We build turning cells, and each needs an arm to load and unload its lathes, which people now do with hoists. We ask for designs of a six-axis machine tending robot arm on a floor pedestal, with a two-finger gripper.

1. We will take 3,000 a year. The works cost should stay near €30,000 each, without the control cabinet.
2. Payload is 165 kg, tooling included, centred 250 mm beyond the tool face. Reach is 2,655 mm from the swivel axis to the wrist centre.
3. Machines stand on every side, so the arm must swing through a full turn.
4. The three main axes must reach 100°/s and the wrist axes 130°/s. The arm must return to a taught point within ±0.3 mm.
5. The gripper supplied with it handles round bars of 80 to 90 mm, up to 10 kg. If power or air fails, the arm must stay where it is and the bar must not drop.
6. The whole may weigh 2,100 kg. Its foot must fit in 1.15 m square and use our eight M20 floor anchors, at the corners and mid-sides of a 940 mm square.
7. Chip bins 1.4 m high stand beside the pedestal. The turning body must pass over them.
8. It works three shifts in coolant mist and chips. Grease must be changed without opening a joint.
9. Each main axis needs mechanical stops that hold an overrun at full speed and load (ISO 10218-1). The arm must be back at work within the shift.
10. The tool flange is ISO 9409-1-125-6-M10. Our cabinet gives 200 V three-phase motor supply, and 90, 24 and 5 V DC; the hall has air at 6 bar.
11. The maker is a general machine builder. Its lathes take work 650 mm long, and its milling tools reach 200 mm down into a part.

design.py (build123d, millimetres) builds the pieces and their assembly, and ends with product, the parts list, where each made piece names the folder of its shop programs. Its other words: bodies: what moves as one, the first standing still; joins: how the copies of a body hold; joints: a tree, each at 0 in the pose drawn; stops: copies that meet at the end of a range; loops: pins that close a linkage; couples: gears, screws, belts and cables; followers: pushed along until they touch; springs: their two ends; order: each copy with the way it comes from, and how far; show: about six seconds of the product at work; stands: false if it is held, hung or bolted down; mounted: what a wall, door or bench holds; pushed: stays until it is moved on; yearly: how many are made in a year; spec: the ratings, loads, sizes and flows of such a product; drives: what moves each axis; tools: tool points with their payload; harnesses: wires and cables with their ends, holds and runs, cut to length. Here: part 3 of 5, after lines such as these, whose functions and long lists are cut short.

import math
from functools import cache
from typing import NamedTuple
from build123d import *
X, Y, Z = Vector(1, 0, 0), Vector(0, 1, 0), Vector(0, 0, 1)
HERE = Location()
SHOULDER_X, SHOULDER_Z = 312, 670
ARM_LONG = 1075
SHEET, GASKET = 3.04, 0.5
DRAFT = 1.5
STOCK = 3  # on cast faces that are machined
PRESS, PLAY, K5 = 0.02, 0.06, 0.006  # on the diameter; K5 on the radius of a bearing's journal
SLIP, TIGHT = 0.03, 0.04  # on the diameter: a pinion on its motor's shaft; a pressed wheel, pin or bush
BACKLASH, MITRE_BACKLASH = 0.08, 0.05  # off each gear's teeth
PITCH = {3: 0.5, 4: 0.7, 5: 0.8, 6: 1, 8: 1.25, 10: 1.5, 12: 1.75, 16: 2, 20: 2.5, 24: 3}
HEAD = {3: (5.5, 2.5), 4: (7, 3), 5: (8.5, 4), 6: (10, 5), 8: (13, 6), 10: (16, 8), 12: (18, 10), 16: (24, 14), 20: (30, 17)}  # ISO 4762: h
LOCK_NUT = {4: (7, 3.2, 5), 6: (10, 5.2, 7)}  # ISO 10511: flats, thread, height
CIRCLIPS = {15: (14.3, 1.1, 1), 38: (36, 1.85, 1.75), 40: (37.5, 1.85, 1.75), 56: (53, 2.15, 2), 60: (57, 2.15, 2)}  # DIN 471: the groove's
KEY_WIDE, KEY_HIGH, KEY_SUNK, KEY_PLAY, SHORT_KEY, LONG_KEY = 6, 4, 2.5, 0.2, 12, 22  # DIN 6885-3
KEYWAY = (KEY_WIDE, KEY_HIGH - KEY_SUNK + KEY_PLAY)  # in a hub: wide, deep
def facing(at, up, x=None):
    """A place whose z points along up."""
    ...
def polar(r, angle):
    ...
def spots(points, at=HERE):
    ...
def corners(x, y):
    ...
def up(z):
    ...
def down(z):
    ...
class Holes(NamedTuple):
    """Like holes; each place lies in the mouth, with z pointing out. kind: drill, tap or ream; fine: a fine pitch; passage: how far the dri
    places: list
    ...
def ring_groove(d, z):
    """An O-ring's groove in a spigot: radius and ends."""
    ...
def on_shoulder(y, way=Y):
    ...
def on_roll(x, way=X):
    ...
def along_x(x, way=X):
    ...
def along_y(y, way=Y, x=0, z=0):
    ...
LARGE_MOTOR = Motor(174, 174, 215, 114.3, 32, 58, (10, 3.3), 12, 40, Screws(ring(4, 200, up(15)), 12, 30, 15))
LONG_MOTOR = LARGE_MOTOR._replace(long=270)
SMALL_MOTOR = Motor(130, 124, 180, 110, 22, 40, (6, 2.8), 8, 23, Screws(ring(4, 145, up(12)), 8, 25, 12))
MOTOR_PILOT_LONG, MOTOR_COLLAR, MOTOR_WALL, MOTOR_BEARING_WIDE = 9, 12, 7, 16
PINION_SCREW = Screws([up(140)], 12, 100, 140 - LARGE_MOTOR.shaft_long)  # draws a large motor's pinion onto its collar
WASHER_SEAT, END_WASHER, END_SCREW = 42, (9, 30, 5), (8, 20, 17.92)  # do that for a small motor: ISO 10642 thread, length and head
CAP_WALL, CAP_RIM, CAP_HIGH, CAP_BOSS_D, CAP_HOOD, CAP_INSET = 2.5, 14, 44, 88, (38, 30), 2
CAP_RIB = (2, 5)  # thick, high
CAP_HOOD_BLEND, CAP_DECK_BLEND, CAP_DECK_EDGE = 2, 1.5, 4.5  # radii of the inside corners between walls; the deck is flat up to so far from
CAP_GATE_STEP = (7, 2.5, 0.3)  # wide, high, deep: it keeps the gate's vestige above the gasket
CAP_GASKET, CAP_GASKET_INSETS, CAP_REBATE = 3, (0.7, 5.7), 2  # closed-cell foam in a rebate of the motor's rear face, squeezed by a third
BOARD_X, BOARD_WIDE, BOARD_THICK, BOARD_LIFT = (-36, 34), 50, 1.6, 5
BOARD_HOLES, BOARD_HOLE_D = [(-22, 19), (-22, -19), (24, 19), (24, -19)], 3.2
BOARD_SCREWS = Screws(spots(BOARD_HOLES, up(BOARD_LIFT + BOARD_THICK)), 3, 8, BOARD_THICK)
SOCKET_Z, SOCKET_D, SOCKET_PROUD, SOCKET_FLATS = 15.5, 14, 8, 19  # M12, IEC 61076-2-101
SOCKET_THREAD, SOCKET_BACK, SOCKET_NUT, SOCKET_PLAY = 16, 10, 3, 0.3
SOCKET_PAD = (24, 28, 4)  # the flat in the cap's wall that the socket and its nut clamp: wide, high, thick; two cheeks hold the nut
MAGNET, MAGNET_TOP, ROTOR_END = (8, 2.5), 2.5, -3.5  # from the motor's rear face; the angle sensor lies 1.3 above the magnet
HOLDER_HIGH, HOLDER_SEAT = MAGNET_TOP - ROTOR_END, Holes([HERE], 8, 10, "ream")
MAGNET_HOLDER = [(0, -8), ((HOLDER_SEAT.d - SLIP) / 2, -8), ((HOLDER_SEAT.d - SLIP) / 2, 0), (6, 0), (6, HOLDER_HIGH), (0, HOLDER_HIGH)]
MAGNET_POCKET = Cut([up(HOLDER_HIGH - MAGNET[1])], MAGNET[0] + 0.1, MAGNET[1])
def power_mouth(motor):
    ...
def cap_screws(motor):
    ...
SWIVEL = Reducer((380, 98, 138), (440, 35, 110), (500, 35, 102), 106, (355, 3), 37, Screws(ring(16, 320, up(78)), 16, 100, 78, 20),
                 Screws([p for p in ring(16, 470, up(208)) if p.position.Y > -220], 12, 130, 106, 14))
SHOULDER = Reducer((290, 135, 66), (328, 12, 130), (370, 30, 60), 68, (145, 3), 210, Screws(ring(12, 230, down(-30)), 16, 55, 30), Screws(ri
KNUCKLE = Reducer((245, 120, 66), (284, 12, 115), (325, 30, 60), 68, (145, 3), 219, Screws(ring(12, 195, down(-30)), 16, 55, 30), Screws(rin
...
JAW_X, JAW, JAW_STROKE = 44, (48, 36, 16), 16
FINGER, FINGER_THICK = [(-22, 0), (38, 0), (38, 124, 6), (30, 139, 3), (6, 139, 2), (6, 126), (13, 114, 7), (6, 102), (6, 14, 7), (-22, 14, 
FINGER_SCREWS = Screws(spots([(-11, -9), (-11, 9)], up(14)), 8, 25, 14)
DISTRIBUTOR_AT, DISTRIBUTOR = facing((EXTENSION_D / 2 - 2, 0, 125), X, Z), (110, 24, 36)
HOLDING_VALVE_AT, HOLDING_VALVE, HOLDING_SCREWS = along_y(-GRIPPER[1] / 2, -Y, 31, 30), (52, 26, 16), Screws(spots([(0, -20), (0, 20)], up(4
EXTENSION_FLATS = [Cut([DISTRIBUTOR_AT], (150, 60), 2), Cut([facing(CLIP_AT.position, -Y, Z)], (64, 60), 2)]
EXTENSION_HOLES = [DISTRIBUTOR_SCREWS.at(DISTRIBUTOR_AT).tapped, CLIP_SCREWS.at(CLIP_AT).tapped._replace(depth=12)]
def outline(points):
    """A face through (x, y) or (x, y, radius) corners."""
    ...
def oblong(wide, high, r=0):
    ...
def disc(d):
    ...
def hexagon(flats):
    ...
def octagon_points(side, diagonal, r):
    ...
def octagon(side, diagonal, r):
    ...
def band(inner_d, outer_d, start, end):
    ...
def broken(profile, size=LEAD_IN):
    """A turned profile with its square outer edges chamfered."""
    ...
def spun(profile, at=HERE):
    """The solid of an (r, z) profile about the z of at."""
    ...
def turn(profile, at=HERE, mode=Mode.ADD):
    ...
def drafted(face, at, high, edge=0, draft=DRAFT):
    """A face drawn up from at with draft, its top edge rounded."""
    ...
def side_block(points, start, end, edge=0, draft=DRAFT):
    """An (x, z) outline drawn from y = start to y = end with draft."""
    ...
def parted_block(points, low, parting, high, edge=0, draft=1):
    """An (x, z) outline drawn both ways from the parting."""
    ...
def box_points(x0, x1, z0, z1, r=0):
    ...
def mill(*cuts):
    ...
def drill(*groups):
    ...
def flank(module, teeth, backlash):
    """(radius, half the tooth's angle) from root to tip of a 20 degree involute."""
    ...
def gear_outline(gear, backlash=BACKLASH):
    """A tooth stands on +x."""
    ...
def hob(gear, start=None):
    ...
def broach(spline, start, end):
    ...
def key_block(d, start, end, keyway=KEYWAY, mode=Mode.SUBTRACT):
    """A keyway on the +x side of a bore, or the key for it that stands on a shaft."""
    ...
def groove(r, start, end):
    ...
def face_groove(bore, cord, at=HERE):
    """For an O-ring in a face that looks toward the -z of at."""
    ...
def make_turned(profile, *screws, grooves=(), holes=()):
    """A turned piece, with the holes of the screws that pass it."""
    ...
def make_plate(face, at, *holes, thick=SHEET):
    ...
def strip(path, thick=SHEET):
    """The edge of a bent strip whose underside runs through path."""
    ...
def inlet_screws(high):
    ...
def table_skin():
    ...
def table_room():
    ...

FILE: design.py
def make_table():
    with BuildPart() as table:
        add(table_skin())
        add(table_room(), mode=Mode.SUBTRACT)
        mill(*TABLE_CUTS)
        drill(TABLE_CLAMP_HOLES, *TABLE_HOLES)
    return table.part


def boot_body(wall=0):
    """The room in the boot, or with wall its outside."""
    with BuildPart() as body:
        loft([Pos(0, y, z) * disc(bore + 2 * wall) for z, y, bore in BOOT_ROWS], ruled=True)
    return body.part


def make_boot():
    with BuildPart() as boot:
        add(boot_body(BOOT_WALL))
        add(boot_body(), mode=Mode.SUBTRACT)
    return boot.part


def ear_boss(at):
    turn([(0, EAR_INNER - EAR_OUTER - STOCK), (EAR_BOSS_D / 2 - 3, EAR_INNER - EAR_OUTER - STOCK), (EAR_BOSS_D / 2, -34), (EAR_BOSS_D / 2 - 2, STOCK), (0, STOCK)], at)


@cache
def frame_skin():
    with BuildPart() as skin:
        add(side_block(FRAME_WALL, WALL_Y[1], WALL_Y[0], 5))
        turn(FRAME_DOME, on_shoulder(0))
        turn([(0, -120), (167, -120), (160.5, -59, 8), (0, -59)], on_shoulder(0), Mode.SUBTRACT)
        add(drafted(oblong(MOTOR_PAD + 2, MOTOR_PAD + 2, 14), on_shoulder(-50, -Y), -50 - SHOULDER_MOTOR_Y + STOCK))
        ear_boss(TRUNNIONS[0])
        for x0, x1, y0, y1 in FRAME_FEET:
            add(parted_block(box_points(x0 + 1, x1 - 1, DECK_Z - 5.5, DECK_Z + FOOT_HIGH + 5.5, 0), y0, WALL_Y[1] - 1, y1, draft=1))
        extrude(along_y(FRAME_FACE_Y + STOCK, -Y) * outline(FRAME_HORN), 44)
        add(side_block(STOP_LUG, FRAME_FACE_Y - 1, STOP_LUG_Y[1], draft=1))
        extrude(along_y(60, -Y) * outline([(352, 400), (372, 400), (388, 445), (430, 520), (400, 520)]), 115)
        add(side_block(FRAME_BOSS, WALL_Y[0] + 5, -104, 6))
        add(side_block(FRAME_PAD, WALL_Y[0] + 1, FRAME_PAD_Y, draft=15))
        add(side_block([(-298, 443, 8), (-152, 443, 8), (-152, 810, 8), (-181, 810, 8), (-298, 566, 8)], WALL_Y[0] + 8, BALANCER_Y - EAR_OUTER - STOCK))
        extrude(facing((SHOULDER_X - 14, 0, SHOULDER_Z), X) * outline([(-56, 190), (-56, 210), (28, 258, 20), (FRAME_FACE_Y - 4, 264), (FRAME_FACE_Y - 4, 190)]), 7, both=True)
        add(side_block(FRAME_POCKET, WALL_Y[0] - 1, WALL_Y[0] + 18, 6, 8), mode=Mode.SUBTRACT)
        turn([(0, -26), (FRAME_PLUG_D / 2 - 1, -26), (FRAME_PLUG_D / 2, 0), (FRAME_PLUG_D / 2, 2), (0, 2)], along_y(-104, -Y, *FRAME_PLUG_AT), Mode.SUBTRACT)
        add(drafted(oblong(52, 28, 13.5), along_y(WALL_Y[0] - 1, Y, *FRAME_OVAL_AT), 22, draft=5), mode=Mode.SUBTRACT)
        add([drafted(disc(30), at * down(STOCK + 1), 12, draft=10) for at in spots(FRAME_CLAMP_POCKETS, FRAME_COVER_AT)], mode=Mode.SUBTRACT)
    return skin.part


@cache
def frame_room():
    with BuildPart() as room:
        turn(FRAME_GROOVE, on_shoulder(0))
        extrude(along_y(STOP_LUG_Y[1], -Y) * outline(STOP_BRIDGE), STOP_LUG_Y[1], mode=Mode.SUBTRACT)
        turn(FRAME_ROOM, on_shoulder(0))
        turn(band(0, 30, -80, 30), TRUNNIONS[0])
    return room.part

def make_shoulder_frame():
    with BuildPart() as frame:
        add(frame_skin())
        add(frame_room(), mode=Mode.SUBTRACT)
        mill(*FRAME_CUTS)
        drill(FRAME_CLAMP_HOLES, *FRAME_HOLES)
    return frame.part


@cache
def bracket_skin():
    back = 2 * BALANCER_Y - WALL_Y[0]
    with BuildPart() as skin:
        add(side_block(BRACKET_WALL, back, back - 28, 5))
        turn([(0, EAR_INNER - EAR_OUTER - STOCK), (EAR_BOSS_D / 2 - 7, EAR_INNER - EAR_OUTER - STOCK), (EAR_BOSS_D / 2 - 4, -4), (EAR_BOSS_D / 2 - 5, STOCK), (0, STOCK)], TRUNNIONS[1])
        add(side_block(box_points(-297, -143, DECK_Z - 5.5, DECK_Z + FOOT_HIGH + 5.5), back, 274, draft=1))
        rib = Solid.extrude(along_x(-310) * outline(BRACKET_RIB), (50, 0, 0))
        add(rib & side_block(box_points(-299, -273, DECK_Z + 2, 600), back, 140, draft=1))
    return skin.part


def bracket_room():
    return spun(band(0, 30, -90, 30), TRUNNIONS[1])


def make_balancer_bracket():
    with BuildPart() as bracket:
        add(bracket_skin())
        add(bracket_room(), mode=Mode.SUBTRACT)
        mill(*BRACKET_CUTS)
        drill(BRACKET_CLAMP_HOLES, *BRACKET_HOLES)
    return bracket.part


def make_diamond_dowel():
    """A round shank, a neck, and the head, whose lands lie on y."""
    (d, long), (neck_d, neck_long) = DOWEL, DIAMOND_NECK
    edge = math.sqrt(DIAMOND_D ** 2 - DIAMOND_LAND ** 2) / 2
    tip = DIAMOND_LAND / 2 + edge * math.tan(math.radians(30))
    rhombus = [(tip, 0), (0, tip * math.tan(math.radians(60))), (-tip, 0), (0, -tip * math.tan(math.radians(60)))]
    with BuildPart() as pin:
        extrude(up(long / 2) * (disc(DIAMOND_D) & outline(rhombus)), long / 2)
        turn(broken(band(0, d + PRESS, 0, long / 2 - neck_long)))
        turn(band(0, neck_d, 1, long / 2))
    return pin.part


def make_crush_block():
    return make_turned(band(0, CRUSH_D, 0, CRUSH_LONG), CRUSH_SCREW)


def make_frame_cover():
    return make_plate(outline(FRAME_COVER), FRAME_COVER_AT, FRAME_COVER_SCREWS.clear)


def make_centre_gear():
    with BuildPart() as gear:
        turn(broken(CENTRE_GEAR_BLANK))
        hob(CENTRE_GEAR)
        drill(CENTRE_GEAR_SCREWS.clear)
    return gear.part


def make_gear(blank, teeth, keyway=None):
    """keyway: its ends along the bore, and its section."""
    with BuildPart() as gear:
        turn(broken(blank))
        hob(teeth)
        if keyway:
            key_block(round(2 * blank[0][0]), *keyway)
    return gear.part


LARGE_KEYWAY, SMALL_KEYWAY = (MOTOR_COLLAR, 56, LARGE_MOTOR.keyway), (MOTOR_COLLAR, WASHER_SEAT, SMALL_MOTOR.keyway)
LEG_KEYWAY = (0, LEG_GEAR.end, KEYWAY)


def pinion_screw(teeth):
    return PINION_SCREW._replace(sunk=teeth.end - PINION_SCREW.places[0].position.Z)


def make_long_pinion(blank, teeth, neck):
    with BuildPart() as gear:
        add(make_gear(blank, teeth, LARGE_KEYWAY))
        groove(*neck)
        mill(pinion_screw(teeth).seats)
        drill(pinion_screw(teeth).clear)
    return gear.part


def make_swivel_pinion():
    return make_long_pinion(SWIVEL_PINION_BLANK, SWIVEL_PINION, SWIVEL_NECK)


def make_input_gear():
    return make_long_pinion(INPUT_GEAR_BLANK, INPUT_GEAR, INPUT_NECK)


# ================================================================ Lower arm
def section(x, points):
    """A loft's section across x, with blended corners."""
    edges = (along_x(x) * outline(points)).outer_wire().edges()
    return Wire([Edge.make_bezier(e @ 0, e @ 0 + (e % 0) * (0.35 * e.length), e @ 1 - (e % 1) * (0.35 * e.length), e @ 1) if e.geom_type == GeomType.CIRCLE else e for e in edges])


def arm_section(x, z0, z1, y0, y1, r):
    """Widest at the parting; the upper edges are rounder than the lower."""
    near, far = (abs(y - ARM_PARTING) * math.tan(math.radians(3)) for y in (y0, y1))
    return section(x, [(y0, z0 + near, r * 0.6), (ARM_PARTING, z0), (y1, z0 + far, r * 0.6), (y1, z1 - far, r), (ARM_PARTING, z1), (y0, z1 - near, r)])


@cache
def arm_skin():
    with BuildPart() as skin:
        add(Solid.make_loft([arm_section(*row, 58) for row in ARM_ROWS]))
        turn(ARM_RELIEF, along_y(0, Y, ARM_LONG), Mode.SUBTRACT)
        turn(ARM_SCALLOP, ARM_SCALLOP_AT, Mode.SUBTRACT)
        add([ARM_ENDS[1] * side_block(notch, *ARM_NOTCH_Y, 3) for notch in ARM_NOTCHES], mode=Mode.SUBTRACT)
        turn(ARM_HUB, along_y(0))
        turn(ARM_HEAD, along_y(0, Y, ARM_LONG))
        for y in (BALANCER_Y - LUG_GAP / 2, BALANCER_Y + LUG_GAP / 2 + LUG_THICK):
            extrude(along_y(y, -Y) * outline(LUG), LUG_THICK)
        add(side_block(STOP_BLOCK, ARM_PARTING, STOP_BLOCK_Y, 2, 1))
        add(side_block(STOP_HEEL, BALANCER_Y - LUG_GAP / 2, STOP_BLOCK_Y, draft=1))
        add([drafted(oblong(ARM_PAD[0] + 10, ARM_PAD[1] + 10, 22), along_y(ARM_PAD_Y + 16, -Y, x, z) * Rot(0, 0, -slant), 16, draft=20) for x, z, slant in ARM_PADS])
        add([drafted(oblong(74, 44, 14), tie * Pos(-31, 0, -12), 12 + STOCK, draft=15) for tie in ARM_TIES])
    return skin.part


@cache
def arm_room():
    with BuildPart() as room:
        add(Solid.make_loft([section(x, [(y0, z0, r), (y1, z0, r), (y1, z1, 46), (y0, z1, 46)]) for x, z0, z1, y0, y1, r in ARM_ROOM_ROWS]))
        turn(ARM_SCALLOP, ARM_SCALLOP_AT * up(ARM_WALL), Mode.SUBTRACT)
        turn(ARM_RELIEF_BACK, along_y(0, Y, ARM_LONG), Mode.SUBTRACT)
        for notch, (angle, side) in zip(ARM_NOTCHES, ARM_NOTCH_FACES):
            x, z = polar(ARM_BUFFER_WALL, angle + side * 90)
            add(Pos(ARM_LONG + x, ARM_WALL, z) * side_block(notch, *ARM_NOTCH_Y, ARM_WALL), mode=Mode.SUBTRACT)
        add(side_block(STOP_POCKET, STOP_POCKET_Y[1], STOP_POCKET_Y[0], 8))
        for end, cup in zip(ARM_ENDS, ARM_CUPS):
            turn(cup, end * along_y(0))
    return room.part


def make_lower_arm():
    with BuildPart() as arm:
        add(arm_skin())
        add(arm_room(), mode=Mode.SUBTRACT)
        mill(*ARM_CUTS)
        drill(ARM_PORTS, *ARM_HOLES)
    return arm.part


def make_arm_cover():
    return make_plate(disc(ARM_COVER_D), HERE, ARM_COVER_SCREWS.clear)


# ================================================================ Balancer
@cache
def can_skin():
    with BuildPart() as skin:
        turn(CAN, Rot(0, 0, 90))
        for way in (X, -X):
            turn(CAN_BOSS, along_x(0, way))
    return skin.part


def make_balancer_can():
    with BuildPart() as can:
        add(can_skin())
        turn(CAN_ROOM, Rot(0, 0, 90), Mode.SUBTRACT)
        mill(*CAN_CUTS)
        drill(*CAN_HOLES)
    return can.part


def make_balancer_cover():
    with BuildPart() as cover:
        add(make_turned(CAN_COVER, CAN_SCREWS, holes=ROD_GREASEWAYS))
        turn(ROD_GREASE_ROOM, mode=Mode.SUBTRACT)
    return cover.part


def make_balancer_rod():
    with BuildPart() as rod:
        turn(broken(ROD, ROD_CHAMFER))
        for z in (-ROD_RELIEF[1], ROD_LONG):
            turn(band(2 * ROD_RELIEF[0], ROD_THREAD + 2, z, z + ROD_RELIEF[1]), mode=Mode.SUBTRACT)
        mill(ROD_FLATS)
    return rod.part


def make_piston():
    with BuildPart() as piston:
        turn(broken(PISTON))
        drill(PISTON_THREAD, PISTON_PIN_HOLES, *PISTON_LOCK_HOLES)
    return piston.part


def eye_forging():
    half = drafted(outline(EYE), along_x(0), EYE_WIDE / 2 + 1, draft=5)
    return half.fuse(Rot(0, 0, 180) * half)


def make_rod_eye():
    with BuildPart() as eye:
        add(eye_forging())
        mill(*EYE_CUTS)
        drill(EYE_THREAD, EYE_LOCK_HOLE)
    return eye.part


def make_trunnion_pin():
    return make_turned(TRUNNION_PIN, PIN_SCREWS, holes=TRUNNION_GREASEWAYS)


def make_eye_pin():
    return make_turned(EYE_PIN, PIN_SCREWS, holes=EYE_GREASEWAYS)


def make_tube(inner_d, outer_d, long):
    with BuildPart() as tube:
        turn(band(inner_d, outer_d, 0, long))
    return tube.part


def make_bush():
    (bore, outside, long), (wide, deep) = BUSH, BUSH_GROOVE
    with BuildPart() as bush:
        turn(band(bore, outside + TIGHT, 0, long))
        turn(band(0, bore + 2 * deep, (long - wide) / 2, (long + wide) / 2), mode=Mode.SUBTRACT)
    return bush.part


def make_spring(spring):
    wire, outside, _ = spring
    return make_tube(outside - 2 * wire, outside, SPRING_FITTED)


# ================================================================ Elbow and forearm
@cache
def elbow_skin():
    rounded = [(y, z, GEAR_CASE_SHOULDER) if z > 300 else (y, z, *r) for y, z, *r in GEAR_CASE if (y, z) != GEAR_CASE[4]]
    with BuildPart() as skin:
        extrude(along_x(CASE_REAR - STOCK) * outline(GEAR_CASE), MOTOR_PLATE)
        extrude(along_x(MOTOR_FACE - STOCK) * outline(WRIST_MOTOR_PAD), CASE_REAR - MOTOR_FACE)
        extrude(along_x(CASE_REAR) * outline(rounded), CASE_FRONT + STOCK - CASE_REAR)
        extrude(along_x(CASE_REAR) * outline([*GEAR_CASE[:3], (CASE_HALF, 104, 12), (-CASE_HALF, 104, 12)]), -26)
        turn(ELBOW_DRUM, along_y(0))
        add(parted_block(ELBOW_WEB, 62, ELBOW_PARTING, 98, 8, DRAFT))
        add(drafted(oblong(MOTOR_PAD + 4, MOTOR_PAD + 4, 18), along_y(45, -Y), 45 + STOCK))
        add(side_block(PORT_PAD, 50, -STOCK, draft=5))
        add((Rot(0, -PAD_RIB_ANGLE, 0) * side_block(PAD_RIB, ELBOW_PARTING - 1, 0, draft=3)) & spun(PAD_RIB_SLOPE, along_y(0)))
        add([side_block(lug, start, ELBOW_SEAT_Y[1]) for lug, start in ((CASE_LUG, CASE_HALF - 2), (DRUM_LUG_FOOT, DRUM_LUG_FOOT_Y), (DRUM_LUG, DRUM_LUG_Y))])
    return skin.part


@cache
def elbow_room():
    with BuildPart() as room:
        extrude(along_x(LOWER_ROOM_X[0]) * outline(LOWER_ROOM), LOWER_ROOM_X[1] - LOWER_ROOM_X[0])
        extrude(along_x(CASE_REAR) * outline(CABLE_WINDOW), -50)
        turn(band(0, 410, 33, 200), along_y(0), Mode.SUBTRACT)
        turn(DRUM_ROOM, along_y(0))
        extrude(along_x(GEAR_ROOM_X[0]) * outline(GEAR_ROOM), GEAR_ROOM_X[1] - GEAR_ROOM_X[0])
        turn(band(0, FOREARM_PILOT_D - 2 * STOCK, -40, 30), on_roll(CASE_FRONT))
        for train in TRAINS:
            turn(band(0, SMALL_MOTOR.pilot - 8, -30, 20), train.motor_at)
    return room.part


def make_elbow_housing():
    with BuildPart() as housing:
        add(elbow_skin())
        add(elbow_room(), mode=Mode.SUBTRACT)
        mill(*ELBOW_CUTS)
        drill(*ELBOW_HOLES)
    return housing.part


def make_elbow_crush_block():
    return make_turned(band(0, ELBOW_CRUSH_D, 0, ELBOW_CRUSH_LONG), ELBOW_CRUSH_SCREW)


@cache
def forearm_skin():
    with BuildPart() as skin:
        loft([facing((x, 0, z), X, -Z) * disc(d) for x, z, d in FOREARM_ROWS])
        turn(FOREARM_BELL, facing((0, 0, BELL_Z), X))
        turn(FOREARM_HEAD, on_roll(0))
        add([drafted(oblong(44, 70, 10), pad * up(-22), 22 + STOCK, draft=4) for pad in TRAY_PADS])
    return skin.part


@cache
def forearm_room():
    with BuildPart() as room:
        turn(FOREARM_ROOM, facing((0, 0, FOREARM_ROOM_Z), X))
        turn(ROOT_ROOM, on_roll(0))
        turn(FRONT_ROOM, on_roll(0))
        turn(band(0, FOREARM_CORE_D, CASE_FRONT - 80, FOREARM_FRONT + 70), on_roll(0))
    return room.part


def make_forearm():
    with BuildPart() as forearm:
        add(forearm_skin())
        add(forearm_room(), mode=Mode.SUBTRACT)
        for cuts in FOREARM_CUTS:
            mill(*cuts)
        drill(FOREARM_SCREWS.clear, *FOREARM_HOLES)
    return forearm.part


def make_wrist_pinion(train):
    return make_gear(train.pinion_blank, train.pinion, SMALL_KEYWAY)


def make_wrist_wheel(train):
    with BuildPart() as wheel:
        add(make_gear(train.wheel_blank, train.wheel))
        broach(train.spline, -1, train.hub[1] + 1)
    return wheel.part


def make_drive_shaft(sizes):
    with BuildPart() as shaft:
        add(make_turned(sizes.profile, grooves=sizes.grooves, holes=sizes.holes))
        for spline in sizes.splines:
            hob(spline)
        for d, start, end in sizes.seats:
            turn(band(0, d, start, end), mode=Mode.SUBTRACT)
        mill(*sizes.keys)
    return shaft.part


def retainer_flat():
    return (disc(RETAINER[1]) - disc(RETAINER[0])).face()


def make_bearing_retainer():
    return make_plate(retainer_flat(), HERE, RETAINER_SCREWS.clear)


TRAY_PATH = [(-TRAY[1] / 2, -TRAY_LIP), (-TRAY[1] / 2, 0), (TRAY[1] / 2, 0), (TRAY[1] / 2, -TRAY_LIP)]
TRAY_HOLES, VALVE_HOLES = [TRAY_SCREWS.clear, IO_SCREWS.at(IO_BOX_AT).clear, TRAY_TIE_SCREWS.at(TRAY_TIE).clear], VALVE_SCREWS.at(VALVE_AT).clear
LIP_HOLE = Holes([along_y(-TRAY[1] / 2 - SHEET, -Y, 97, -28)], 9, SHEET + 1)


def make_tray():
    with BuildPart() as tray:
        extrude(along_x(0) * strip(TRAY_PATH), TRAY[0] / 2, both=True)
        drill(*TRAY_HOLES, VALVE_HOLES, LIP_HOLE)
    return tray.part


# ================================================================ Wrist
@cache
def wrist_skin():
    with BuildPart() as skin:
        turn(WRIST_NECK, facing((0, 0, 0), X, Z))
        turn(WRIST_HEAD, along_y(0))
        fillet([e for e in skin.edges() if e.geom_type == GeomType.BSPLINE], 8)
    return skin.part


@cache
def wrist_room():
    with BuildPart() as room:
        turn(NECK_ROOM, facing((0, 0, 0), X, Z))
        turn(HEAD_ROOM, along_y(0))
    return room.part

def make_wrist_body():
    with BuildPart() as body:
        add(wrist_skin())
        add(wrist_room(), mode=Mode.SUBTRACT)
        mill(*WRIST_CUTS, WRIST_SCREWS.seats)
        drill(*WRIST_HOLES)
    return body.part


def hand_leg(points, outer, inner):
    """Its inner edges are rounded, except at the hand's face."""
    leg = Solid.extrude(along_y(outer, -Y) * outline(points), Y * (inner - outer))
    return leg.fillet(LEG_EDGE, leg.edges().filter_by_position(Axis.Y, inner - 0.1, inner + 0.1).filter_by_position(Axis.X, -HAND_FACE, HAND_FACE))


@cache
def hand_skin():
    with BuildPart() as skin:
        turn(HAND_CONE, facing((0, 0, 0), X, Z))
        add(hand_leg(RING_LEG, RING_OUTER - STOCK, -LEG_INNER) & spun(RING_LEG_BLEND, facing((0, 0, 0), X, Z)))
        add(hand_leg(GEAR_LEG, LEG_OUTER + STOCK, LEG_INNER))
        turn(band(0, 2 * CROSS_BOSS_R, -LEG_INNER - 5, LEG_INNER + 5), along_y(0, Y, 2 * LEG_STEP))
    return skin.part


@cache
def hand_room():
    with BuildPart() as room:
        turn([(0, -30), (CROSS_ROOM_R, -30, 8), (CROSS_ROOM_R, 33), (24, 33), (24, 140), (0, 140)], along_y(0, Y, 2 * LEG_STEP))
        turn(band(0, 2 * CROSS_ROOM_R - 1, 2 * LEG_STEP, HAND_FACE + 30), facing((0, 0, 0), X, Z))
        extrude(IDLER_AT * up(STOCK) * oblong(2 * LEG_STEP + 72, 72, 35), 57)
        turn(band(0, 48, 40, 100), along_y(0))
        turn(band(0, BEND.body[0] - 2 * STOCK, -130, -40), along_y(0))
    return room.part


def make_hand():
    with BuildPart() as hand:
        add(hand_skin())
        add(hand_room(), mode=Mode.SUBTRACT)
        mill(*HAND_CUTS)
        drill(*HAND_HOLES)
    return hand.part


def make_pinion_sleeve():
    return make_turned(SLEEVE, SLEEVE_SCREWS)


def make_cartridge():
    return make_turned(CARTRIDGE, CARTRIDGE_SCREWS, grooves=[ring_groove(BEND_SEAL[0], CARTRIDGE_RING_Z)])


def make_cross_shaft():
    with BuildPart() as shaft:
        turn(broken(CROSS_SHAFT))
        mill(*CROSS_KEYS)
        drill(CROSS_THREAD)
    return shaft.part


def make_leg_gear():
    return make_gear(LEG_GEAR_BLANK, LEG_GEAR, LEG_KEYWAY)


def make_idler_gear():
    return make_gear(IDLER_BLANK, LEG_GEAR)


def make_idler_pin():
    return make_turned(IDLER_PIN, grooves=[IDLER_GROOVE])


def make_leg_cover():
    return make_plate(outline(LEG_COVER), up(GASKET), LEG_SCREWS.clear)


LEG_WINDOW = [(LEG_STEP + x / 2, y / 2, LEG_POCKET.corner) for x, y in corners(*LEG_POCKET.size)]


def make_leg_gasket():
    return make_plate(outline(LEG_COVER) - outline(LEG_WINDOW), HERE, LEG_SCREWS.clear, thick=GASKET)


def make_bend_cover():
    return make_turned(BEND_COVER, BEND_COVER_SCREWS, holes=[BEND_OUTLET])


FLANGE_SCREWS = TWIST.carrier_screws.at(down(TOOL_FLANGE[-1][1]))
FLANGE_HOLES = [FLANGE_SCREWS.clear, TOOL_SCREWS.tapped._replace(depth=28), Holes([TOOL_DOWEL], DOWEL[0], 12, "ream")]


def make_tool_flange():
    with BuildPart() as flange:
        turn(broken(TOOL_FLANGE))
        mill(FLANGE_SCREWS.seats)
        drill(*FLANGE_HOLES)
    return flange.part


# ================================================================ Gripper
ADAPTER_HOLES = [TOOL_SCREWS.clear, Holes([TOOL_DOWEL * up(EXTENSION_Z[0])], DOWEL[0], EXTENSION_Z[0] + 1, "ream")]


def make_adapter():
    with BuildPart() as adapter:
        turn(broken(ADAPTER))
        mill(TOOL_SCREWS.seats)
        drill(*ADAPTER_HOLES)
    return adapter.part


def make_extension_tube():
    with BuildPart() as tube:
        turn(band(EXTENSION_D - 2 * EXTENSION_WALL, EXTENSION_D, *EXTENSION_Z))
        mill(*EXTENSION_FLATS)
        drill(*EXTENSION_HOLES)
    return tube.part


def make_gripper_plate():
    return make_turned(GRIPPER_PLATE, GRIPPER_SCREWS.at(up(GRIPPER_Z - EXTENSION_Z[1])))


def make_finger():
    with BuildPart() as finger:
        extrude(Plane.XZ * outline(FINGER), FINGER_THICK / 2, both=True)
        drill(FINGER_SCREWS.clear)
    return finger.part


# ================================================================ Encoders
def socket_wall(motor):
    """The outside of the cap's flat, at the rim. It leans, so that its two faces are parallel and both have draft."""
    return Pos(motor.side / 2 - CAP_INSET + 0.2, 0) * Rot(0, -1, 0) * along_x(0)


def socket_seat(motor):
    return socket_wall(motor) * Pos(0, SOCKET_Z) * Rot(0, 0, 90)


def socket_pad(motor, inside):
    wide, high, thick = SOCKET_PAD
    taper, corner = (-0.3, ()) if inside else (0.5, (2,))
    face = outline([(-wide / 2 - taper, 0), (wide / 2 + taper, 0), (wide / 2, high, *corner), (-wide / 2, high, *corner)])
    return Solid.extrude(socket_wall(motor) * face, -X * (thick + SOCKET_NUT))


def socket_hole(motor, long):
    return Solid.extrude(socket_seat(motor) * up(-SOCKET_PAD[2]) * disc(SOCKET_THREAD + SOCKET_PLAY), X * long)


def cap_hood(side, wall):
    return drafted(outline(box_points(10, side / 2 - 0.6, wall - CAP_HOOD[0] / 2, CAP_HOOD[0] / 2 - wall, 7 - wall)), up(1), CAP_HOOD[1] - 1 - wall, 4 - wall, 2)


def cap_crown(side, diagonal, wall):
    """The boss and the hood, blended into each other and into the deck as far as this is flat."""
    with BuildPart() as crown:
        turn([(0, 1), (CAP_BOSS_D / 2 - wall, 1), (CAP_BOSS_D / 2 - 2 - wall, CAP_HIGH - wall, 6 - wall), (0, CAP_HIGH - wall)], Rot(0, 0, 180))
        add(cap_hood(side, wall))
        fillet(crown.edges(Select.NEW).filter_by_position(Axis.Z, 2, CAP_HIGH), CAP_HOOD_BLEND + wall)
        extrude(disc(2 * side), CAP_RIM - wall)
        fillet(crown.edges(Select.NEW), CAP_DECK_BLEND + wall)
        add(drafted(octagon(side - 2 * (CAP_DECK_EDGE - wall), diagonal - 2 * (CAP_DECK_EDGE - wall), 12 - CAP_DECK_EDGE), HERE, CAP_HIGH + 1, draft=2), mode=Mode.INTERSECT)
    return crown.part


def cap_body(motor, wall=0.0):
    """The cap's outside, or with wall the room in it."""
    side, diagonal = (size - 2 * (CAP_INSET + wall) for size in (motor.side, motor.diagonal))
    with BuildPart() as body:
        add(drafted(octagon(side, diagonal, 12 - wall), HERE, CAP_RIM - wall, 4 - wall, 2))
        add(cap_hood(side, wall))
        add(cap_crown(side, diagonal, wall))
        for angle in () if wall else (0, 90):
            add(drafted(oblong(side - 14, CAP_RIB[0], 0.5), Rot(0, 0, angle) * up(CAP_RIM - 1), CAP_RIB[1] + 1, draft=2))
        add(socket_pad(motor, inside=wall > 0), mode=Mode.SUBTRACT if wall else Mode.ADD)
    return body.part


def gate_step(motor):
    """The parting rises behind the cap, and leaves a shallow relief in the rim under the gate."""
    wide, high, deep = CAP_GATE_STEP
    face = outline([(-wide / 2 - high / 2, 0), (wide / 2 + high / 2, 0), (wide / 2, high), (-wide / 2, high)])
    return Solid.extrude(along_x(CAP_INSET + deep - motor.side / 2) * face, -X * (deep + 40))


def gasket_edges(motor):
    return [octagon_points(motor.side - 2 * inset, motor.diagonal - 2 * inset, 14 - inset) for inset in CAP_GASKET_INSETS]


def make_cap_gasket(motor):
    outer, inner = gasket_edges(motor)
    with BuildPart() as gasket:
        extrude(outline(outer) - outline(inner), CAP_GASKET)
    return gasket.part


def nut_slot():
    half, top = (SOCKET_FLATS + SOCKET_PLAY) / 2, CAP_HOOD[1] - CAP_WALL - 0.5
    return outline([(-half - 0.4, 0), (half + 0.4, 0), (half, top), (-half, top)])


def make_encoder_cap(motor):
    with BuildPart() as cap:
        add(cap_body(motor))
        add([cap_body(motor, CAP_WALL), gate_step(motor)], mode=Mode.SUBTRACT)
        for at in cap_screws(motor).places:
            turn([(0, -CAP_RIM), (4, -CAP_RIM), (4.25, -1.5), (0, -1.5)], at)
            turn([(0, -CAP_RIM), (2.45, -CAP_RIM), (2.25, 0), (0, 0)], at, Mode.SUBTRACT)
        extrude(socket_wall(motor) * up(-SOCKET_PAD[2]) * nut_slot(), -SOCKET_NUT - 1, mode=Mode.SUBTRACT)
        add(socket_hole(motor, SOCKET_PAD[2] + 1), mode=Mode.SUBTRACT)
    return cap.part


def make_magnet_holder():
    with BuildPart() as holder:
        turn(broken(MAGNET_HOLDER))
        mill(MAGNET_POCKET)
    return holder.part


def make_encoder_board():
    with BuildPart() as board:
        extrude(outline(box_points(*BOARD_X, -BOARD_WIDE / 2, BOARD_WIDE / 2)), BOARD_THICK)
        drill(Holes(spots(BOARD_HOLES, up(BOARD_THICK)), BOARD_HOLE_D, 3))
    return board.part


# ================================================================ Bought parts
def make_screw(m, length):
    head, key = HEAD[m]
    with BuildPart() as screw:
        turn([(0, -length), (m / 2 - 0.5, -length), (m / 2, 0.5 - length), (m / 2, 0), (head / 2, 0), (head / 2, 0.9 * m), (head / 2 - 0.09 * m, m), (0, m)])
        extrude(up(m) * hexagon(key), -0.55 * m, mode=Mode.SUBTRACT)
    return screw.part


def make_set_screw(m, length):
    with BuildPart() as screw:
        turn(broken(band(0, m, -length, 0), 0.075 * m))
        extrude(hexagon(m / 2), -m / 2, mode=Mode.SUBTRACT)
    return screw.part


def make_grease_plug():
    with BuildPart() as plug:
        turn(broken([(0, -9), (6, -9), (6, 0), (9, 0), (9, 4), (0, 4)]))
        extrude(up(4) * hexagon(6), -6, mode=Mode.SUBTRACT)
    return plug.part


def make_taper_plug():
    with BuildPart() as plug:
        turn(broken(band(0, 10, -8.5, -0.5)))
        extrude(hexagon(5), -4.5, mode=Mode.SUBTRACT)
    return plug.part


def make_grease_nipple():
    """Its taper thread stands 2 out of the hole."""
    with BuildPart() as nipple:
        turn([(0, -6), (5, -6), (5, 3), (2.4, 3), (2.4, 8), (3.25, 9.5), (3.25, 10.5), (1.5, 13), (0, 13)])
        extrude(up(2) * hexagon(11), 3.5)
    return nipple.part


def make_circlip(d):
    bore, _, thick = CIRCLIPS[d]
    wide = 1 + 0.08 * d
    eyes = spots([(bore / 2 + 0.65 * wide, s * 0.8 * wide) for s in (-1, 1)])
    with BuildPart() as clip:
        extrude(disc(bore + 2 * wide) + [at * disc(1.3 * wide) for at in eyes], thick)
        for gap in (disc(bore), Pos(d / 2, 0) * oblong(d / 2, 0.4 * wide), *[at * disc(0.5 * wide) for at in eyes]):
            extrude(gap, thick, mode=Mode.SUBTRACT)
    return clip.part


def make_pipe_liner():
    with BuildPart() as liner:
        turn(PIPE_LINER)
    return liner.part


def make_countersunk_screw(m, length, head):
    with BuildPart() as screw:
        turn([(0, -length), (0.4 * m, -length), (m / 2, 0.1 * m - length), (m / 2, (m - head) / 2), (head / 2, 0), (0, 0)])
        extrude(hexagon(0.625 * m), -0.44 * m, mode=Mode.SUBTRACT)
    return screw.part


def make_countersunk_washer(size, screw):
    (bore, outside, thick), head = size, screw[2]
    with BuildPart() as washer:
        turn([*band(bore, outside, 0, thick)[:3], (head / 2, thick), (bore / 2, thick - (head - bore) / 2)])
    return washer.part


def make_lock_nut(m):
    flats, body, high = LOCK_NUT[m]
    with BuildPart() as nut:
        extrude(hexagon(flats) - disc(m), body)
        turn([(m / 2, body), (0.47 * flats, body), (0.47 * flats, high, 0.6), (m / 2, high)])
    return nut.part


def make_nut():
    with BuildPart() as nut:
        extrude(hexagon(30) - disc(20), 18)
    return nut.part


def make_key(long):
    with BuildPart() as key:
        extrude(oblong(long, KEY_WIDE, KEY_WIDE / 2), KEY_HIGH)
    return key.part


def make_o_ring(bore, cord):
    with BuildPart() as o_ring:
        Torus((bore + cord) / 2, cord / 2)
    return o_ring.part


def make_bearing_ring(size, inner):
    bore, outside, wide = BEARINGS[size]
    fit, race = (bore if inner else outside) / 2, bore / 2 + 0.16 * (outside - bore) + (0 if inner else 0.05)
    with BuildPart() as part:
        turn([(fit, 0), (race, 0), (race, 0.3 * wide), (race + 0.2 * wide, wide / 2), (race, 0.7 * wide), (race, wide), (fit, wide)])
    return part.part


def motor_bearings(motor):
    return 2, motor.long - MOTOR_BEARING_WIDE - 4


def make_motor_socket(motor):
    """The angled power socket, which swivels on the motor's flat."""
    with BuildPart() as socket:
        extrude(oblong(motor.socket + 5, motor.socket + 5, 5), motor.socket + 9)
        extrude(power_mouth(motor) * disc(motor.socket), -15)
    return socket.part


def make_motor_case(motor):
    front, rear = motor_bearings(motor)
    room, seat_r, gap = motor.diagonal / 2 - MOTOR_WALL, motor.shaft + 4, motor.shaft / 2 + 5
    with BuildPart() as case:
        extrude(oblong(motor.side, motor.side, 9), motor.screws.grip)
        extrude(octagon(motor.side - 0.4, motor.diagonal, 5), motor.long)
        turn(broken(band(0, motor.pilot, -MOTOR_PILOT_LONG, 1)))
        groove(*ring_groove(motor.pilot, -MOTOR_PILOT_LONG / 2))
        for z in (34, motor.long - 66):  # seams of the end shields
            extrude(up(z) * (disc(2 * motor.side) - octagon(motor.side - 3, motor.diagonal - 3, 5)), 1.5, mode=Mode.SUBTRACT)
        turn([(0, -MOTOR_PILOT_LONG), (gap, -MOTOR_PILOT_LONG), (gap, front - 0.1), (seat_r, front - 0.1), (seat_r, 22), (room, 22), (room, rear), (seat_r, rear),
              (seat_r, rear + MOTOR_BEARING_WIDE + 0.1), (gap, rear + MOTOR_BEARING_WIDE + 0.1), (gap, motor.long), (0, motor.long)], mode=Mode.SUBTRACT)
        extrude(up(motor.long) * (disc(2 * motor.side) - outline(gasket_edges(motor)[1])), -CAP_REBATE, mode=Mode.SUBTRACT)
        for at in spots(BOARD_HOLES, up(motor.long)):
            extrude(at * disc(6), BOARD_LIFT)
        drill(motor.screws.clear, *motor_threads(motor))
    return case.part


def motor_threads(motor):
    return [group.at(up(motor.long)).tapped for group in (BOARD_SCREWS, cap_screws(motor))]


def make_motor_stator(motor):
    bore, back, end = 0.27 * motor.side + 1, motor.diagonal / 2 - MOTOR_WALL, motor.long - 66
    with BuildPart() as stator:
        turn([(bore + 3, 25, 4), (back - 4, 25, 4), (back - 4, 40), (back, 40), (back, end - 15), (back - 4, end - 15), (back - 4, end, 4), (bore + 3, end, 4), (bore + 3, end - 15), (bore, end - 15), (bore, 40), (bore + 3, 40)])
    return stator.part


def make_motor_brake(motor):
    """Magnet body, armature and end plate round the rotor's friction disc; z = 0 at the rear shield."""
    hub, rim = motor.shaft / 2 + 10, 0.36 * motor.side
    with BuildPart() as brake:
        turn([(hub, 0), (hub, -26), (rim - 5, -26), (rim - 5, -33), (hub, -33), (hub, -39), (rim, -39), (rim, 0)])
    return brake.part


def shaft_thread(motor):
    """DIN 332-2"""
    return Holes([down(-motor.shaft_long)], motor.end_thread, round(2.35 * motor.end_thread), "tap")


def make_motor_rotor(motor):
    front, rear = motor_bearings(motor)
    r, journal, core, disc_r = (motor.shaft - SLIP) / 2, motor.shaft / 2 + 4, 0.27 * motor.side, 0.36 * motor.side - 7
    body = journal + 4
    with BuildPart() as rotor:
        turn([(0, -motor.shaft_long), (r - 1, -motor.shaft_long), (r, 1 - motor.shaft_long), (r, -MOTOR_COLLAR), (journal, -MOTOR_COLLAR), (journal, front + MOTOR_BEARING_WIDE + 0.1),
              (body, front + MOTOR_BEARING_WIDE + 0.1), (body, 40), (core, 40), (core, motor.long - 81), (body, motor.long - 81), (body, rear - 32.5), (disc_r, rear - 32.5), (disc_r, rear - 26.5),
              (body, rear - 26.5), (body, rear - 0.1), (journal, rear - 0.1), (journal, motor.long + ROTOR_END), (0, motor.long + ROTOR_END)])
        key_block(motor.shaft, 4 - motor.shaft_long, -MOTOR_COLLAR - 2, motor.keyway, Mode.ADD)
        drill(shaft_thread(motor), HOLDER_SEAT.at(up(motor.long + ROTOR_END)))
    return rotor.part


def make_motor_bearing(motor):
    return make_tube(motor.shaft + 8.06, 2 * motor.shaft + 7.96, MOTOR_BEARING_WIDE)


def make_encoder_socket():
    with BuildPart() as socket:
        extrude(hexagon(SOCKET_FLATS), 3)
        extrude(disc(SOCKET_D), SOCKET_PROUD)
        extrude(disc(SOCKET_THREAD), -SOCKET_BACK)
    return socket.part


def reducer_threads(reducer, part):
    if part == "case":
        return [reducer.case_screws.tapped] if reducer in (SWIVEL, ROLL) else [BEND_COVER_SCREWS.at(up(BEND.flange[2])).tapped] if reducer is BEND else [TWIST_OUTLET] * (reducer is TWIST)
    if part == "input":
        return [CENTRE_GEAR_SCREWS.at(up(CENTRE_GEAR_Z - SWIVEL_AT.position.Z)).tapped] if reducer is SWIVEL else [INPUT_THREADS["bend"]] if reducer is BEND else [INPUT_THREADS["twist"]] * (reducer is TWIST)
    return [] if reducer in (SWIVEL, ROLL, BEND) else [reducer.carrier_screws.tapped]


def make_reducer_case(reducer):
    with BuildPart() as case:
        for d, start, end in (reducer.body, reducer.flange):
            turn(band(reducer.carrier[0] + 0.1, d, start, end))
        turn(main_bearing(reducer, 0.05), mode=Mode.SUBTRACT)
        groove(*ring_groove(reducer.body[0], reducer.o_ring))
        if reducer is BEND:
            face_groove(*BEND_COVER_RING, down(BEND.flange[2]))
        drill(*reducer_threads(reducer, "case"))
        if reducer not in (SWIVEL, ROLL):
            mill(*[reducer.case_screws.seats] * bool(reducer.case_screws.sunk))
            drill(reducer.case_screws.clear)
    return case.part


def main_bearing(reducer, play=0.0):
    """The rib between the two angular-contact races."""
    r, (_, start, end) = reducer.carrier[0] / 2 + play, reducer.flange
    return [(r - 1, start + 3 - play), (r + 3, start + 7 - play), (r + 3, end - 11 + play), (r - 1, end - 7 + play)]


def make_reducer_carrier(reducer):
    d, long, bore = reducer.carrier
    with BuildPart() as carrier:
        turn(broken(band(bore + 0.1, d, 0, long)))
        turn(main_bearing(reducer))
        if reducer.face_ring:
            face_groove(*reducer.face_ring)
        if reducer is BEND:
            turn(broken(band(bore + 6, BEND_PILOT_D, -5, 2)))
        turn(band(0, bore + 4.1, input_collar(reducer) - 0.05, input_collar(reducer) + 4.05), mode=Mode.SUBTRACT)
        drill(*reducer_threads(reducer, "carrier"))
        if reducer in (SWIVEL, ROLL, BEND):
            mill(reducer.carrier_screws.seats)
            drill(reducer.carrier_screws.clear)
    return carrier.part


def spline_z(reducer):
    """Where the input gear's end lies in the shoulder's or the elbow's reducer."""
    motor, face = (SHOULDER_MOTOR_AT, SHOULDER_AT) if reducer is SHOULDER else (ELBOW_MOTOR_AT, KNUCKLE_AT)
    return face.position.Y - motor.position.Y - INPUT_GEAR.end


def input_collar(reducer):
    return spline_z(reducer) + 10 if reducer in (SHOULDER, KNUCKLE) else reducer.carrier[1] - 20


def make_reducer_input(reducer):
    _, long, bore = reducer.carrier
    with BuildPart() as part:
        turn(band(bore - 4, bore + 4, input_collar(reducer), input_collar(reducer) + 4))
        if reducer is SWIVEL:
            top = CENTRE_GEAR_Z - SWIVEL_AT.position.Z
            turn([(49, 40), (bore / 2, 40), (bore / 2, top), (51.98, top), (51.98, top + 6), (49, top + 6)])
        elif reducer in (SHOULDER, KNUCKLE):
            spline = Face(Wire.make_circle(bore / 2), [gear_outline(INPUT_GEAR._replace(module=INPUT_GEAR.module + 0.004), 0)])
            extrude(up(spline_z(reducer)) * spline, INPUT_GEAR.end - INPUT_GEAR.start - 2, dir=Z)
            turn(band(0, INPUT_GEAR.module * (INPUT_GEAR.teeth - 1.2), 0, long), mode=Mode.SUBTRACT)
        elif reducer is ROLL:
            turn(broken(band(2 * ROLL_TRAIN.wheel_blank[0][0], bore, 4, long)))
            broach(ROLL_TRAIN.spline, 0, long + 1)
        else:
            axis = "bend" if reducer is BEND else "twist"
            d, start, end = INPUT_STUBS[axis]
            turn(band(0, bore, *((end, long - 4) if reducer is BEND else (6, start))))
            turn(band(0, d, start, end))
            mill(INPUT_KEYS[axis])
        drill(*reducer_threads(reducer, "input"))
    return part.part


def make_mitre(module, teeth, wide, bore, hub, front, back):
    """The cone's apex is the origin, and the gear lies toward +z with a tooth on +x."""
    cone = module * teeth / math.sqrt(2)
    small, root = 1 - wide / cone, -1.25 * module
    point = lambda high, f: ((cone + high) * f / math.sqrt(2), (cone - high) * f / math.sqrt(2))
    side = [(q * math.sin(math.radians(a)), q * math.cos(math.radians(a)) - cone) for q, a in flank(module, teeth * math.sqrt(2), MITRE_BACKLASH)]
    side = [(side[0][0], root - 1), *side[-5:]]
    sections = [Wire.make_polygon([(point(h, f)[0], w * f, point(h, f)[1]) for w, h in side + [(-w, h) for w, h in side[::-1]]]) for f in (small, 1)]
    inner, outer, behind = point(root, small - 0.005), point(root, 1.005), point(root - 2, 1.005)
    with BuildPart() as gear:
        turn([(bore / 2, front), (min(hub / 2, inner[0] - 2.5), front), (inner[0] - 1.5, inner[1] + 1), inner, outer, behind, (hub / 2, behind[1] + 1), (hub / 2, back),
              (bore / 2 + 0.3, back), (bore / 2, back - 1)], Rot(0, 0, 180 / teeth))
        tooth = Solid.make_loft(sections, ruled=True)
        add([Rot(0, 0, 360 * k / teeth) * tooth for k in range(teeth)])
        key_block(bore, front - 1, back + 1)
    return gear.part


def make_inlet(high):
    """A rectangular socket on the panel, with its hood and gland."""
    with BuildPart() as inlet:
        extrude(oblong(INLET_WIDE, high + 20, 4), 4)
        extrude(oblong(INLET_WIDE - 9, high - 9, 3), -INLET_BACK)
        extrude(oblong(INLET_WIDE - 1, high, 5), 30)
        add(drafted(oblong(INLET_WIDE - 3, high - 4, 8), up(30), 66, 5, 2))
        for s in (-1, 1):
            extrude(Pos(0, s * (high / 2 - 12), 20) * oblong(INLET_WIDE + 8, 18, 3), 22)
        extrude(up(96) * hexagon(32), 10)
        turn([(0, 106), (15, 106), (15, 128, 5), (0, 128)])
        drill(inlet_screws(high).clear)
    return inlet.part


def make_bulkhead(d, out, flange, screws=None):
    """A fitting or round socket in the panel, held by its own nut or by screws."""
    with BuildPart() as part:
        extrude(flange, screws.grip - SHEET if screws else 6)
        if screws:
            drill(screws.clear)
        turn([(d / 2 - 4, out), (d / 2 - 4, 8), (0, 8), (0, -16), (d / 2, -16), (d / 2, 3), (d / 2 + 2, 3), (d / 2 + 2, out, 1)])
    return part.part


def make_air_elbow():
    """Its stem goes into a push-in fitting, and its socket hangs toward -y."""
    with BuildPart() as elbow:
        turn([(0, -16), (4, -16), (4, 2), (9, 2), (9, 22, 5), (0, 22)])
        turn([(0, 0), (8, 0), (8, 42), (11, 42), (11, 52), (4, 52), (4, 36), (0, 36)], along_y(0, -Y, 0, 12))
    return elbow.part


def make_pressure_switch():
    """It stands on the -x side of a tee, whose stem goes into the air inlet and whose socket takes the air elbow."""
    with BuildPart() as switch:
        turn([(0, -16), (4, -16), (4, 2), (9, 2), (9, AIR_TEE_LONG), (4, AIR_TEE_LONG), (4, 22), (0, 22)])
        turn([(0, 6), (5, 6), (5, 12), (12, 12), (12, 52, 2), (4, 52), (4, 64), (0, 64)], facing((0, 0, 16), -X))
    return switch.part


def make_cable_gland():
    with BuildPart() as gland:
        extrude(hexagon(26) - disc(GLAND_BORE), 5)
        turn([(GLAND_BORE / 2, -10), (10, -10), (10, 2), (12, 2), (12, 26, 5), (GLAND_BORE / 2, 26)])
    return gland.part


def make_clip(bore, lift, wide, screws):
    """A split block that closes round a conduit or a harness."""
    half = bore / 2 + 3.2
    with BuildPart() as clip:
        extrude(oblong(wide, 2 * screws.places[1].position.Y + 2.5 * screws.m, 4), screws.grip)
        extrude(along_x(0) * outline([(-half, 0), (half, 0), (half, lift + half, half - 0.1), (-half, lift + half, half - 0.1)]), wide / 2 - 0.5, both=True)
        extrude(facing((0, 0, lift), X) * disc(bore), wide, both=True, mode=Mode.SUBTRACT)
        drill(screws.clear)
    return clip.part


def make_hose_clamp(d):
    """Its worm lies on the +y side."""
    wide, thick = HOSE_BAND
    with BuildPart() as clamp:
        turn(band(d, d + 2 * thick, -wide / 2, wide / 2))
        extrude(along_x(0) * Pos(d / 2 + 5.2, 0) * oblong(10, wide + 3, 3), 9, both=True)
        extrude(along_x(0) * Pos(d / 2 + 5.5, 0) * hexagon(7), -16)
    return clamp.part


def make_earth_bar():
    """The wires enter its face, and their screws stand on its side."""
    wide, high = EARTH_BAR
    with BuildPart() as bar:
        extrude(oblong(wide, 2 * EARTH_BAR_SCREWS.places[0].position.length + wide), EARTH_BAR_SCREWS.grip - SHEET)
        extrude(oblong(wide, EARTH_PITCH * len(EARTH_WAYS) + 2), high)
        for at in EARTH_WAYS:
            extrude(at * disc(7.5), 2 - high, mode=Mode.SUBTRACT)
            extrude(at * facing((-wide / 2, 0, -high / 2), -X) * (disc(7) - hexagon(3)), 4)
        drill(EARTH_BAR_SCREWS.clear)
    return bar.part


def make_bulkhead_nut(d, flats=0, thick=6):
    with BuildPart() as nut:
        extrude(hexagon(flats or d + 8) - disc(d), thick)
    return nut.part


CELLS = spots(corners(18, 18), up(BATTERY_FLANGE[2] - CELL[1]))

def make_battery_case():
    with BuildPart() as case:
        extrude(oblong(*BATTERY_FLANGE[:2], 5), BATTERY_FLANGE[2])
        extrude(oblong(*BATTERY_CASE[:2], 5), -BATTERY_CASE[2])
        for at in CELLS:
            extrude(at * disc(CELL[0] + 0.2), CELL[1], mode=Mode.SUBTRACT)
        drill(BATTERY_SCREWS.tapped, LID_SCREWS.tapped)
    return case.part


def make_battery_lid():
    with BuildPart() as lid:
        add(drafted(oblong(*BATTERY_FLANGE[:2], 5), up(BATTERY_FLANGE[2]), LID_THICK, 1.5))
        drill(LID_SCREWS.clear)
    return lid.part


def make_unit(size, screws, ports):
    """A box on a foot, with a socket or fitting at each port."""
    x, y = (max(size[k] / 2, *[abs(tuple(p.position)[k]) + 6 for p in screws.places]) for k in (0, 1))
    with BuildPart() as unit:
        extrude(oblong(2 * x, 2 * y, 3), screws.places[0].position.Z)
        extrude(oblong(size[0] - 1, size[1] - 1, 4), size[2])
        extrude(up(size[2]) * oblong(size[0] + 1, size[1] + 1, 5), -0.12 * size[2])
        for port in ports:
            extrude(port * disc(12), -14)
        drill(screws.clear)
    return unit.part


IO_PORTS = [facing((-56, -24, 50), -X), facing((56, 24, 42), X), facing((-24, -52, 75), -Y)]
VALVE_PORTS = [facing((44, 0, 11), X), facing((44, 0, 26), X), facing((16, 0, 44), Z), facing((12, -25, 20), -Y)]
DISTRIBUTOR_PORTS = [Pos(x, 0, DISTRIBUTOR[2] + 10) for x in (-34, 0, 34)]
HOLDING_PORTS, GRIPPER_PORTS = [Pos(x, 0, HOLDING_VALVE[2] + 10) for x in (-13, 13)], [facing((80, y, 30), X) for y in (-12, 12)]


def make_io_box():
    with BuildPart() as box:
        add(make_unit(IO_BOX, IO_SCREWS, IO_PORTS))
        extrude(along_y(1 - IO_BOX[1] / 2, -Y, -16, IO_BOX[2] - 12) * oblong(14, 20, 2), 6)  # the lid's latch
    return box.part


def jaw_guide(play=0.0):
    """The T of a jaw's guide, as (y, z) from the body's face."""
    neck, head = 11 + play, 17 + play
    return outline([(-neck, 1), (-neck, -8 + play), (-head, -8 + play), (-head, -20 - play), (head, -20 - play), (head, -8 + play), (neck, -8 + play), (neck, 1)])


GRIPPER_THREADS = [GRIPPER_SCREWS.tapped, HOLDING_SCREWS.at(HOLDING_VALVE_AT).tapped]


def make_gripper_body():
    with BuildPart() as body:
        extrude(oblong(*GRIPPER[:2], 6), GRIPPER[2])
        extrude(facing((0, 0, GRIPPER[2]), X) * jaw_guide(0.04), GRIPPER[0], both=True, mode=Mode.SUBTRACT)
        for port in GRIPPER_PORTS:
            extrude(port * disc(12), -14)
        drill(*GRIPPER_THREADS)
    return body.part


def make_gripper_jaw():
    with BuildPart() as jaw:
        extrude(facing((0, 0, -JAW[2]), X) * jaw_guide(), JAW[0] / 2, both=True)
        extrude(oblong(*JAW[:2]), 0.5 - JAW[2])
        drill(FINGER_SCREWS.tapped)
    return jaw.part


def make_running_ring(bore, outside, wide):
    """A needle bearing or a lip seal."""
    return make_tube(bore + 0.04, outside, wide)


def make_anchor():
    with BuildPart() as anchor:
        turn(broken(band(0, 20, -ANCHOR_HIGH, 0)))
    return anchor.part


# ================================================================ Pieces
YELLOW, DARK, PALE, RED = "#ecd83c paint", "#3d3e3c paint", "#d2d2d0 paint", "#b3232c plastic"
IRON, STEEL, THIN, GEAR_STEEL, ALUMINIUM = "ductile iron", "mild steel S235", "steel DC01", "alloy steel 42CrMo4", "aluminium 6061-T6"
MOTORS = {"Large": (LARGE_MOTOR, "22 N m", 20000), "Long": (LONG_MOTOR, "30 N m", 26000), "Small": (SMALL_MOTOR, "12 N m", 10500)}
REDUCERS = {"Swivel": (SWIVEL, "hollow cycloidal reducer 3920 N m", 104000), "Shoulder": (SHOULDER, "cycloidal reducer 4900 N m", 60000), "Elbow": (KNUCKLE, "compact cycloidal reducer 4900 N m", 57000),
            "Roll": (ROLL, "hollow cycloidal reducer 1000 N m", 9500), "Bend": (BEND, "cycloidal reducer 1000 N m", 10500), "Twist": (TWIST, "cycloidal reducer 600 N m", 7500)}
WRIST_DRIVES = dict(zip(("Roll", "Bend", "Twist"), TRAINS))
pieces = {}


def made(material, finish, *names, **more):
    for name in names:
        pieces[name] = {"folder": name.lower().replace(" ", "_"), "material": material, "finish": finish, **more}


def bought(name, what, finish="steel", grams=None, threads=(), material="steel", **more):
    pieces[name] = {"bought": what, "finish": finish, "material": material, **({"grams": round(grams)} if grams else {}), **({"threads": list(threads)} if threads else {}), **more}


def thread(male, d, start, end, pitch=None):
    return {"male": male, "d": d, "pitch": pitch or PITCH[d], "from": [0, 0, start], "to": [0, 0, end]}


def threads_of(groups):
    return [{"male": False, "d": h.d, "pitch": h.pitch, "from": list(p.position), "to": list((p * up(-h.depth)).position)} for h in groups for p in h.places]


made(STEEL, PALE, "Foot plate", "Column", "Gusset", "Top plate")
made(IRON, DARK, "Base")
made(THIN, DARK, "Connector panel", "Side cover")
made(IRON, YELLOW, "Table", "Shoulder frame", "Balancer bracket", "Lower arm", "Balancer can", "Balancer cover", "Wrist body", "Hand")
made("aluminium A356", YELLOW, "Elbow housing", "Forearm")  # T6
made(ALUMINIUM, YELLOW, "Bend cover")
made(THIN, YELLOW, "Frame cover", "Arm cover", "Leg cover")
made("card", "card", "Leg gasket")  # grease-proof gasket paper
made("foam", "black foam", "Large cap gasket", "Small cap gasket")  # closed-cell NBR
made(THIN, "zinc steel", "Tray")
made(THIN, "steel", "Bearing retainer")
made("structural steel S355", "blackened steel", "Stopper")
made("structural steel S355", "zinc steel", "Tie bar", "Sloped tie bar", "Elbow tie bar")
made("nitriding steel 31CrMoV9", "steel", "Swivel pinion")  # its journal is the needle bearing's inner race
made(GEAR_STEEL, "steel", "Centre gear", "Input gear", "Leg gear", "Idler gear", *[f"{name} {kind}" for name in WRIST_DRIVES for kind in ("pinion", "wheel")])
made("steel C45", "steel", "Cable pipe", "Pinion sleeve", "Cartridge", "Cross shaft", "Idler pin", *[f"{name} {length}" for name in WRIST_DRIVES for length in ("shaft", "shaft tail")])
made("alloy steel 42CrMo4", "blackened steel", "Trunnion pin", "Eye pin", "Tool flange")
made("alloy steel 42CrMo4", "chrome", "Balancer rod", threads=[thread(True, ROD_THREAD, -ROD_RELIEF[1], -ROD_END), thread(True, ROD_THREAD, ROD_LONG + ROD_RELIEF[1], ROD_LONG + ROD_END)])
made("steel C45", "steel", "Piston", threads=[thread(False, ROD_THREAD, PISTON_BOSS, -PISTON_THICK), *threads_of(PISTON_LOCK_HOLES[1:])])
made("steel C45", YELLOW, "Rod eye", threads=threads_of([EYE_THREAD, EYE_LOCK_HOLE]))
SPRINGS = ("Outer spring", "Middle spring", "Inner spring")
made("spring steel", "blackened steel", *SPRINGS)  # 51CrV4, shot-peened against fatigue; the middle one is wound left-handed
made(ALUMINIUM, "black paint", "Adapter", "Extension tube", "Gripper plate")
made(ALUMINIUM, "black anodised", "Finger")
made("PC-ABS", RED, "Large encoder cap", "Small encoder cap")
made("FR4", "green", "Encoder board")
made("brass C360", "brass", "Magnet holder")
made("aluminium 1050-H14", "aluminium", "Crush block", "Elbow crush block")
made("rubber NBR", "#7d8283 rubber", "Boot")
for size, (motor, torque, grams) in MOTORS.items():
    what = f"AC servo motor 200 V {torque} with 90 V spring brake and shaft seal, flange {motor.side}, rear shaft end bored {HOLDER_SEAT.d} H7"
    bought(f"{size} motor case", what, "#17181a paint", 0.24 * grams, threads_of(motor_threads(motor)))
    for part, finish, share in (("stator", "copper", 0.39), ("rotor", "steel", 0.23), ("brake", "zinc steel", 0.11), ("bearing", "steel", 0.015), ("socket", "#17181a paint", 0)):
        bought(f"{size} motor {part}", what, finish, share * grams, threads_of([shaft_thread(motor)] * (part == "rotor")))
for name, (reducer, what, grams) in REDUCERS.items():
    stub = {"Bend": f", keyed and tapped input shaft {LARGE_MITRE[3]} t6", "Twist": f", keyed and tapped input shaft {SMALL_MITRE[3]} s6"}.get(name, "")
    for part, share in (("case", 0.38), ("carrier", 0.59), ("input", 0)):
        bought(f"{name} reducer {part}", f"{what} {reducer.ratio}:1 with main bearings and lip seal{stub}", "blackened steel" if part == "case" else "steel", share * grams,
               threads_of(reducer_threads(reducer, part)))
bought("Encoder socket", "screened M12 panel socket, 8 pins, shell on pin 8, with O-ring and leads", "nickel", 18, [thread(True, SOCKET_THREAD, 0, -SOCKET_BACK, 1.5)], "brass C360")
bought("Encoder socket nut", f"lock nut M{SOCKET_THREAD} x 1.5", "nickel", threads=[thread(False, SOCKET_THREAD, 0, SOCKET_NUT, 1.5)], material="brass C360")
bought("Encoder magnet", "disc magnet {} x {}, NdFeB N35SH, magnetised across its diameter".format(*MAGNET), "nickel")
for size, (bore, outside, wide) in BEARINGS.items():
    for part, share in (("inner", 0.35), ("outer", 0.65)):
        bought(f"Bearing {size} {part}", f"ball bearing {size}-2RS C3, {bore} x {outside} x {wide}", grams=share * 0.0042 * (outside ** 2 - bore ** 2) * wide)
for what, finish, material, sizes in (("plain bearing bush ISO 4379 with grease groove", "bronze", "phosphor bronze", {"Bush": BUSH}),
                                      ("radial shaft seal DIN 3760", "black rubber", "rubber NBR", {"Pipe seal": PIPE_SEAL, "Shaft seal": SHAFT_SEAL, "Bend seal": BEND_SEAL}),
                                      ("metal-cased rod wiper", "black rubber", "rubber NBR", {"Rod wiper": ROD_WIPER}),
                                      ("needle bearing", "steel", "steel", {"Small needle bearing": SMALL_NEEDLES, "Large needle bearing": LARGE_NEEDLES, "Pinion needle bearing": PINION_NEEDLES}),
                                      ("graded thrust washer", "bronze", "phosphor bronze", {"Thrust washer": THRUST_WASHER, "Rear thrust washer": REAR_THRUST_WASHER}),
                                      ("graded shim washer DIN 988", "steel", "steel", {"Small shim": SMALL_SHIM, "Large shim": LARGE_SHIM})):
    for name, size in sizes.items():
        bought(name, f"{what}, {size[0]:.0f} x {size[1]} x {size[2]}", finish, material=material)
for d, (_, _, thick) in CIRCLIPS.items():
    bought(f"Circlip {d}", f"circlip DIN 471 {d} x {thick}", "blackened steel", material="spring steel", flexible=True)
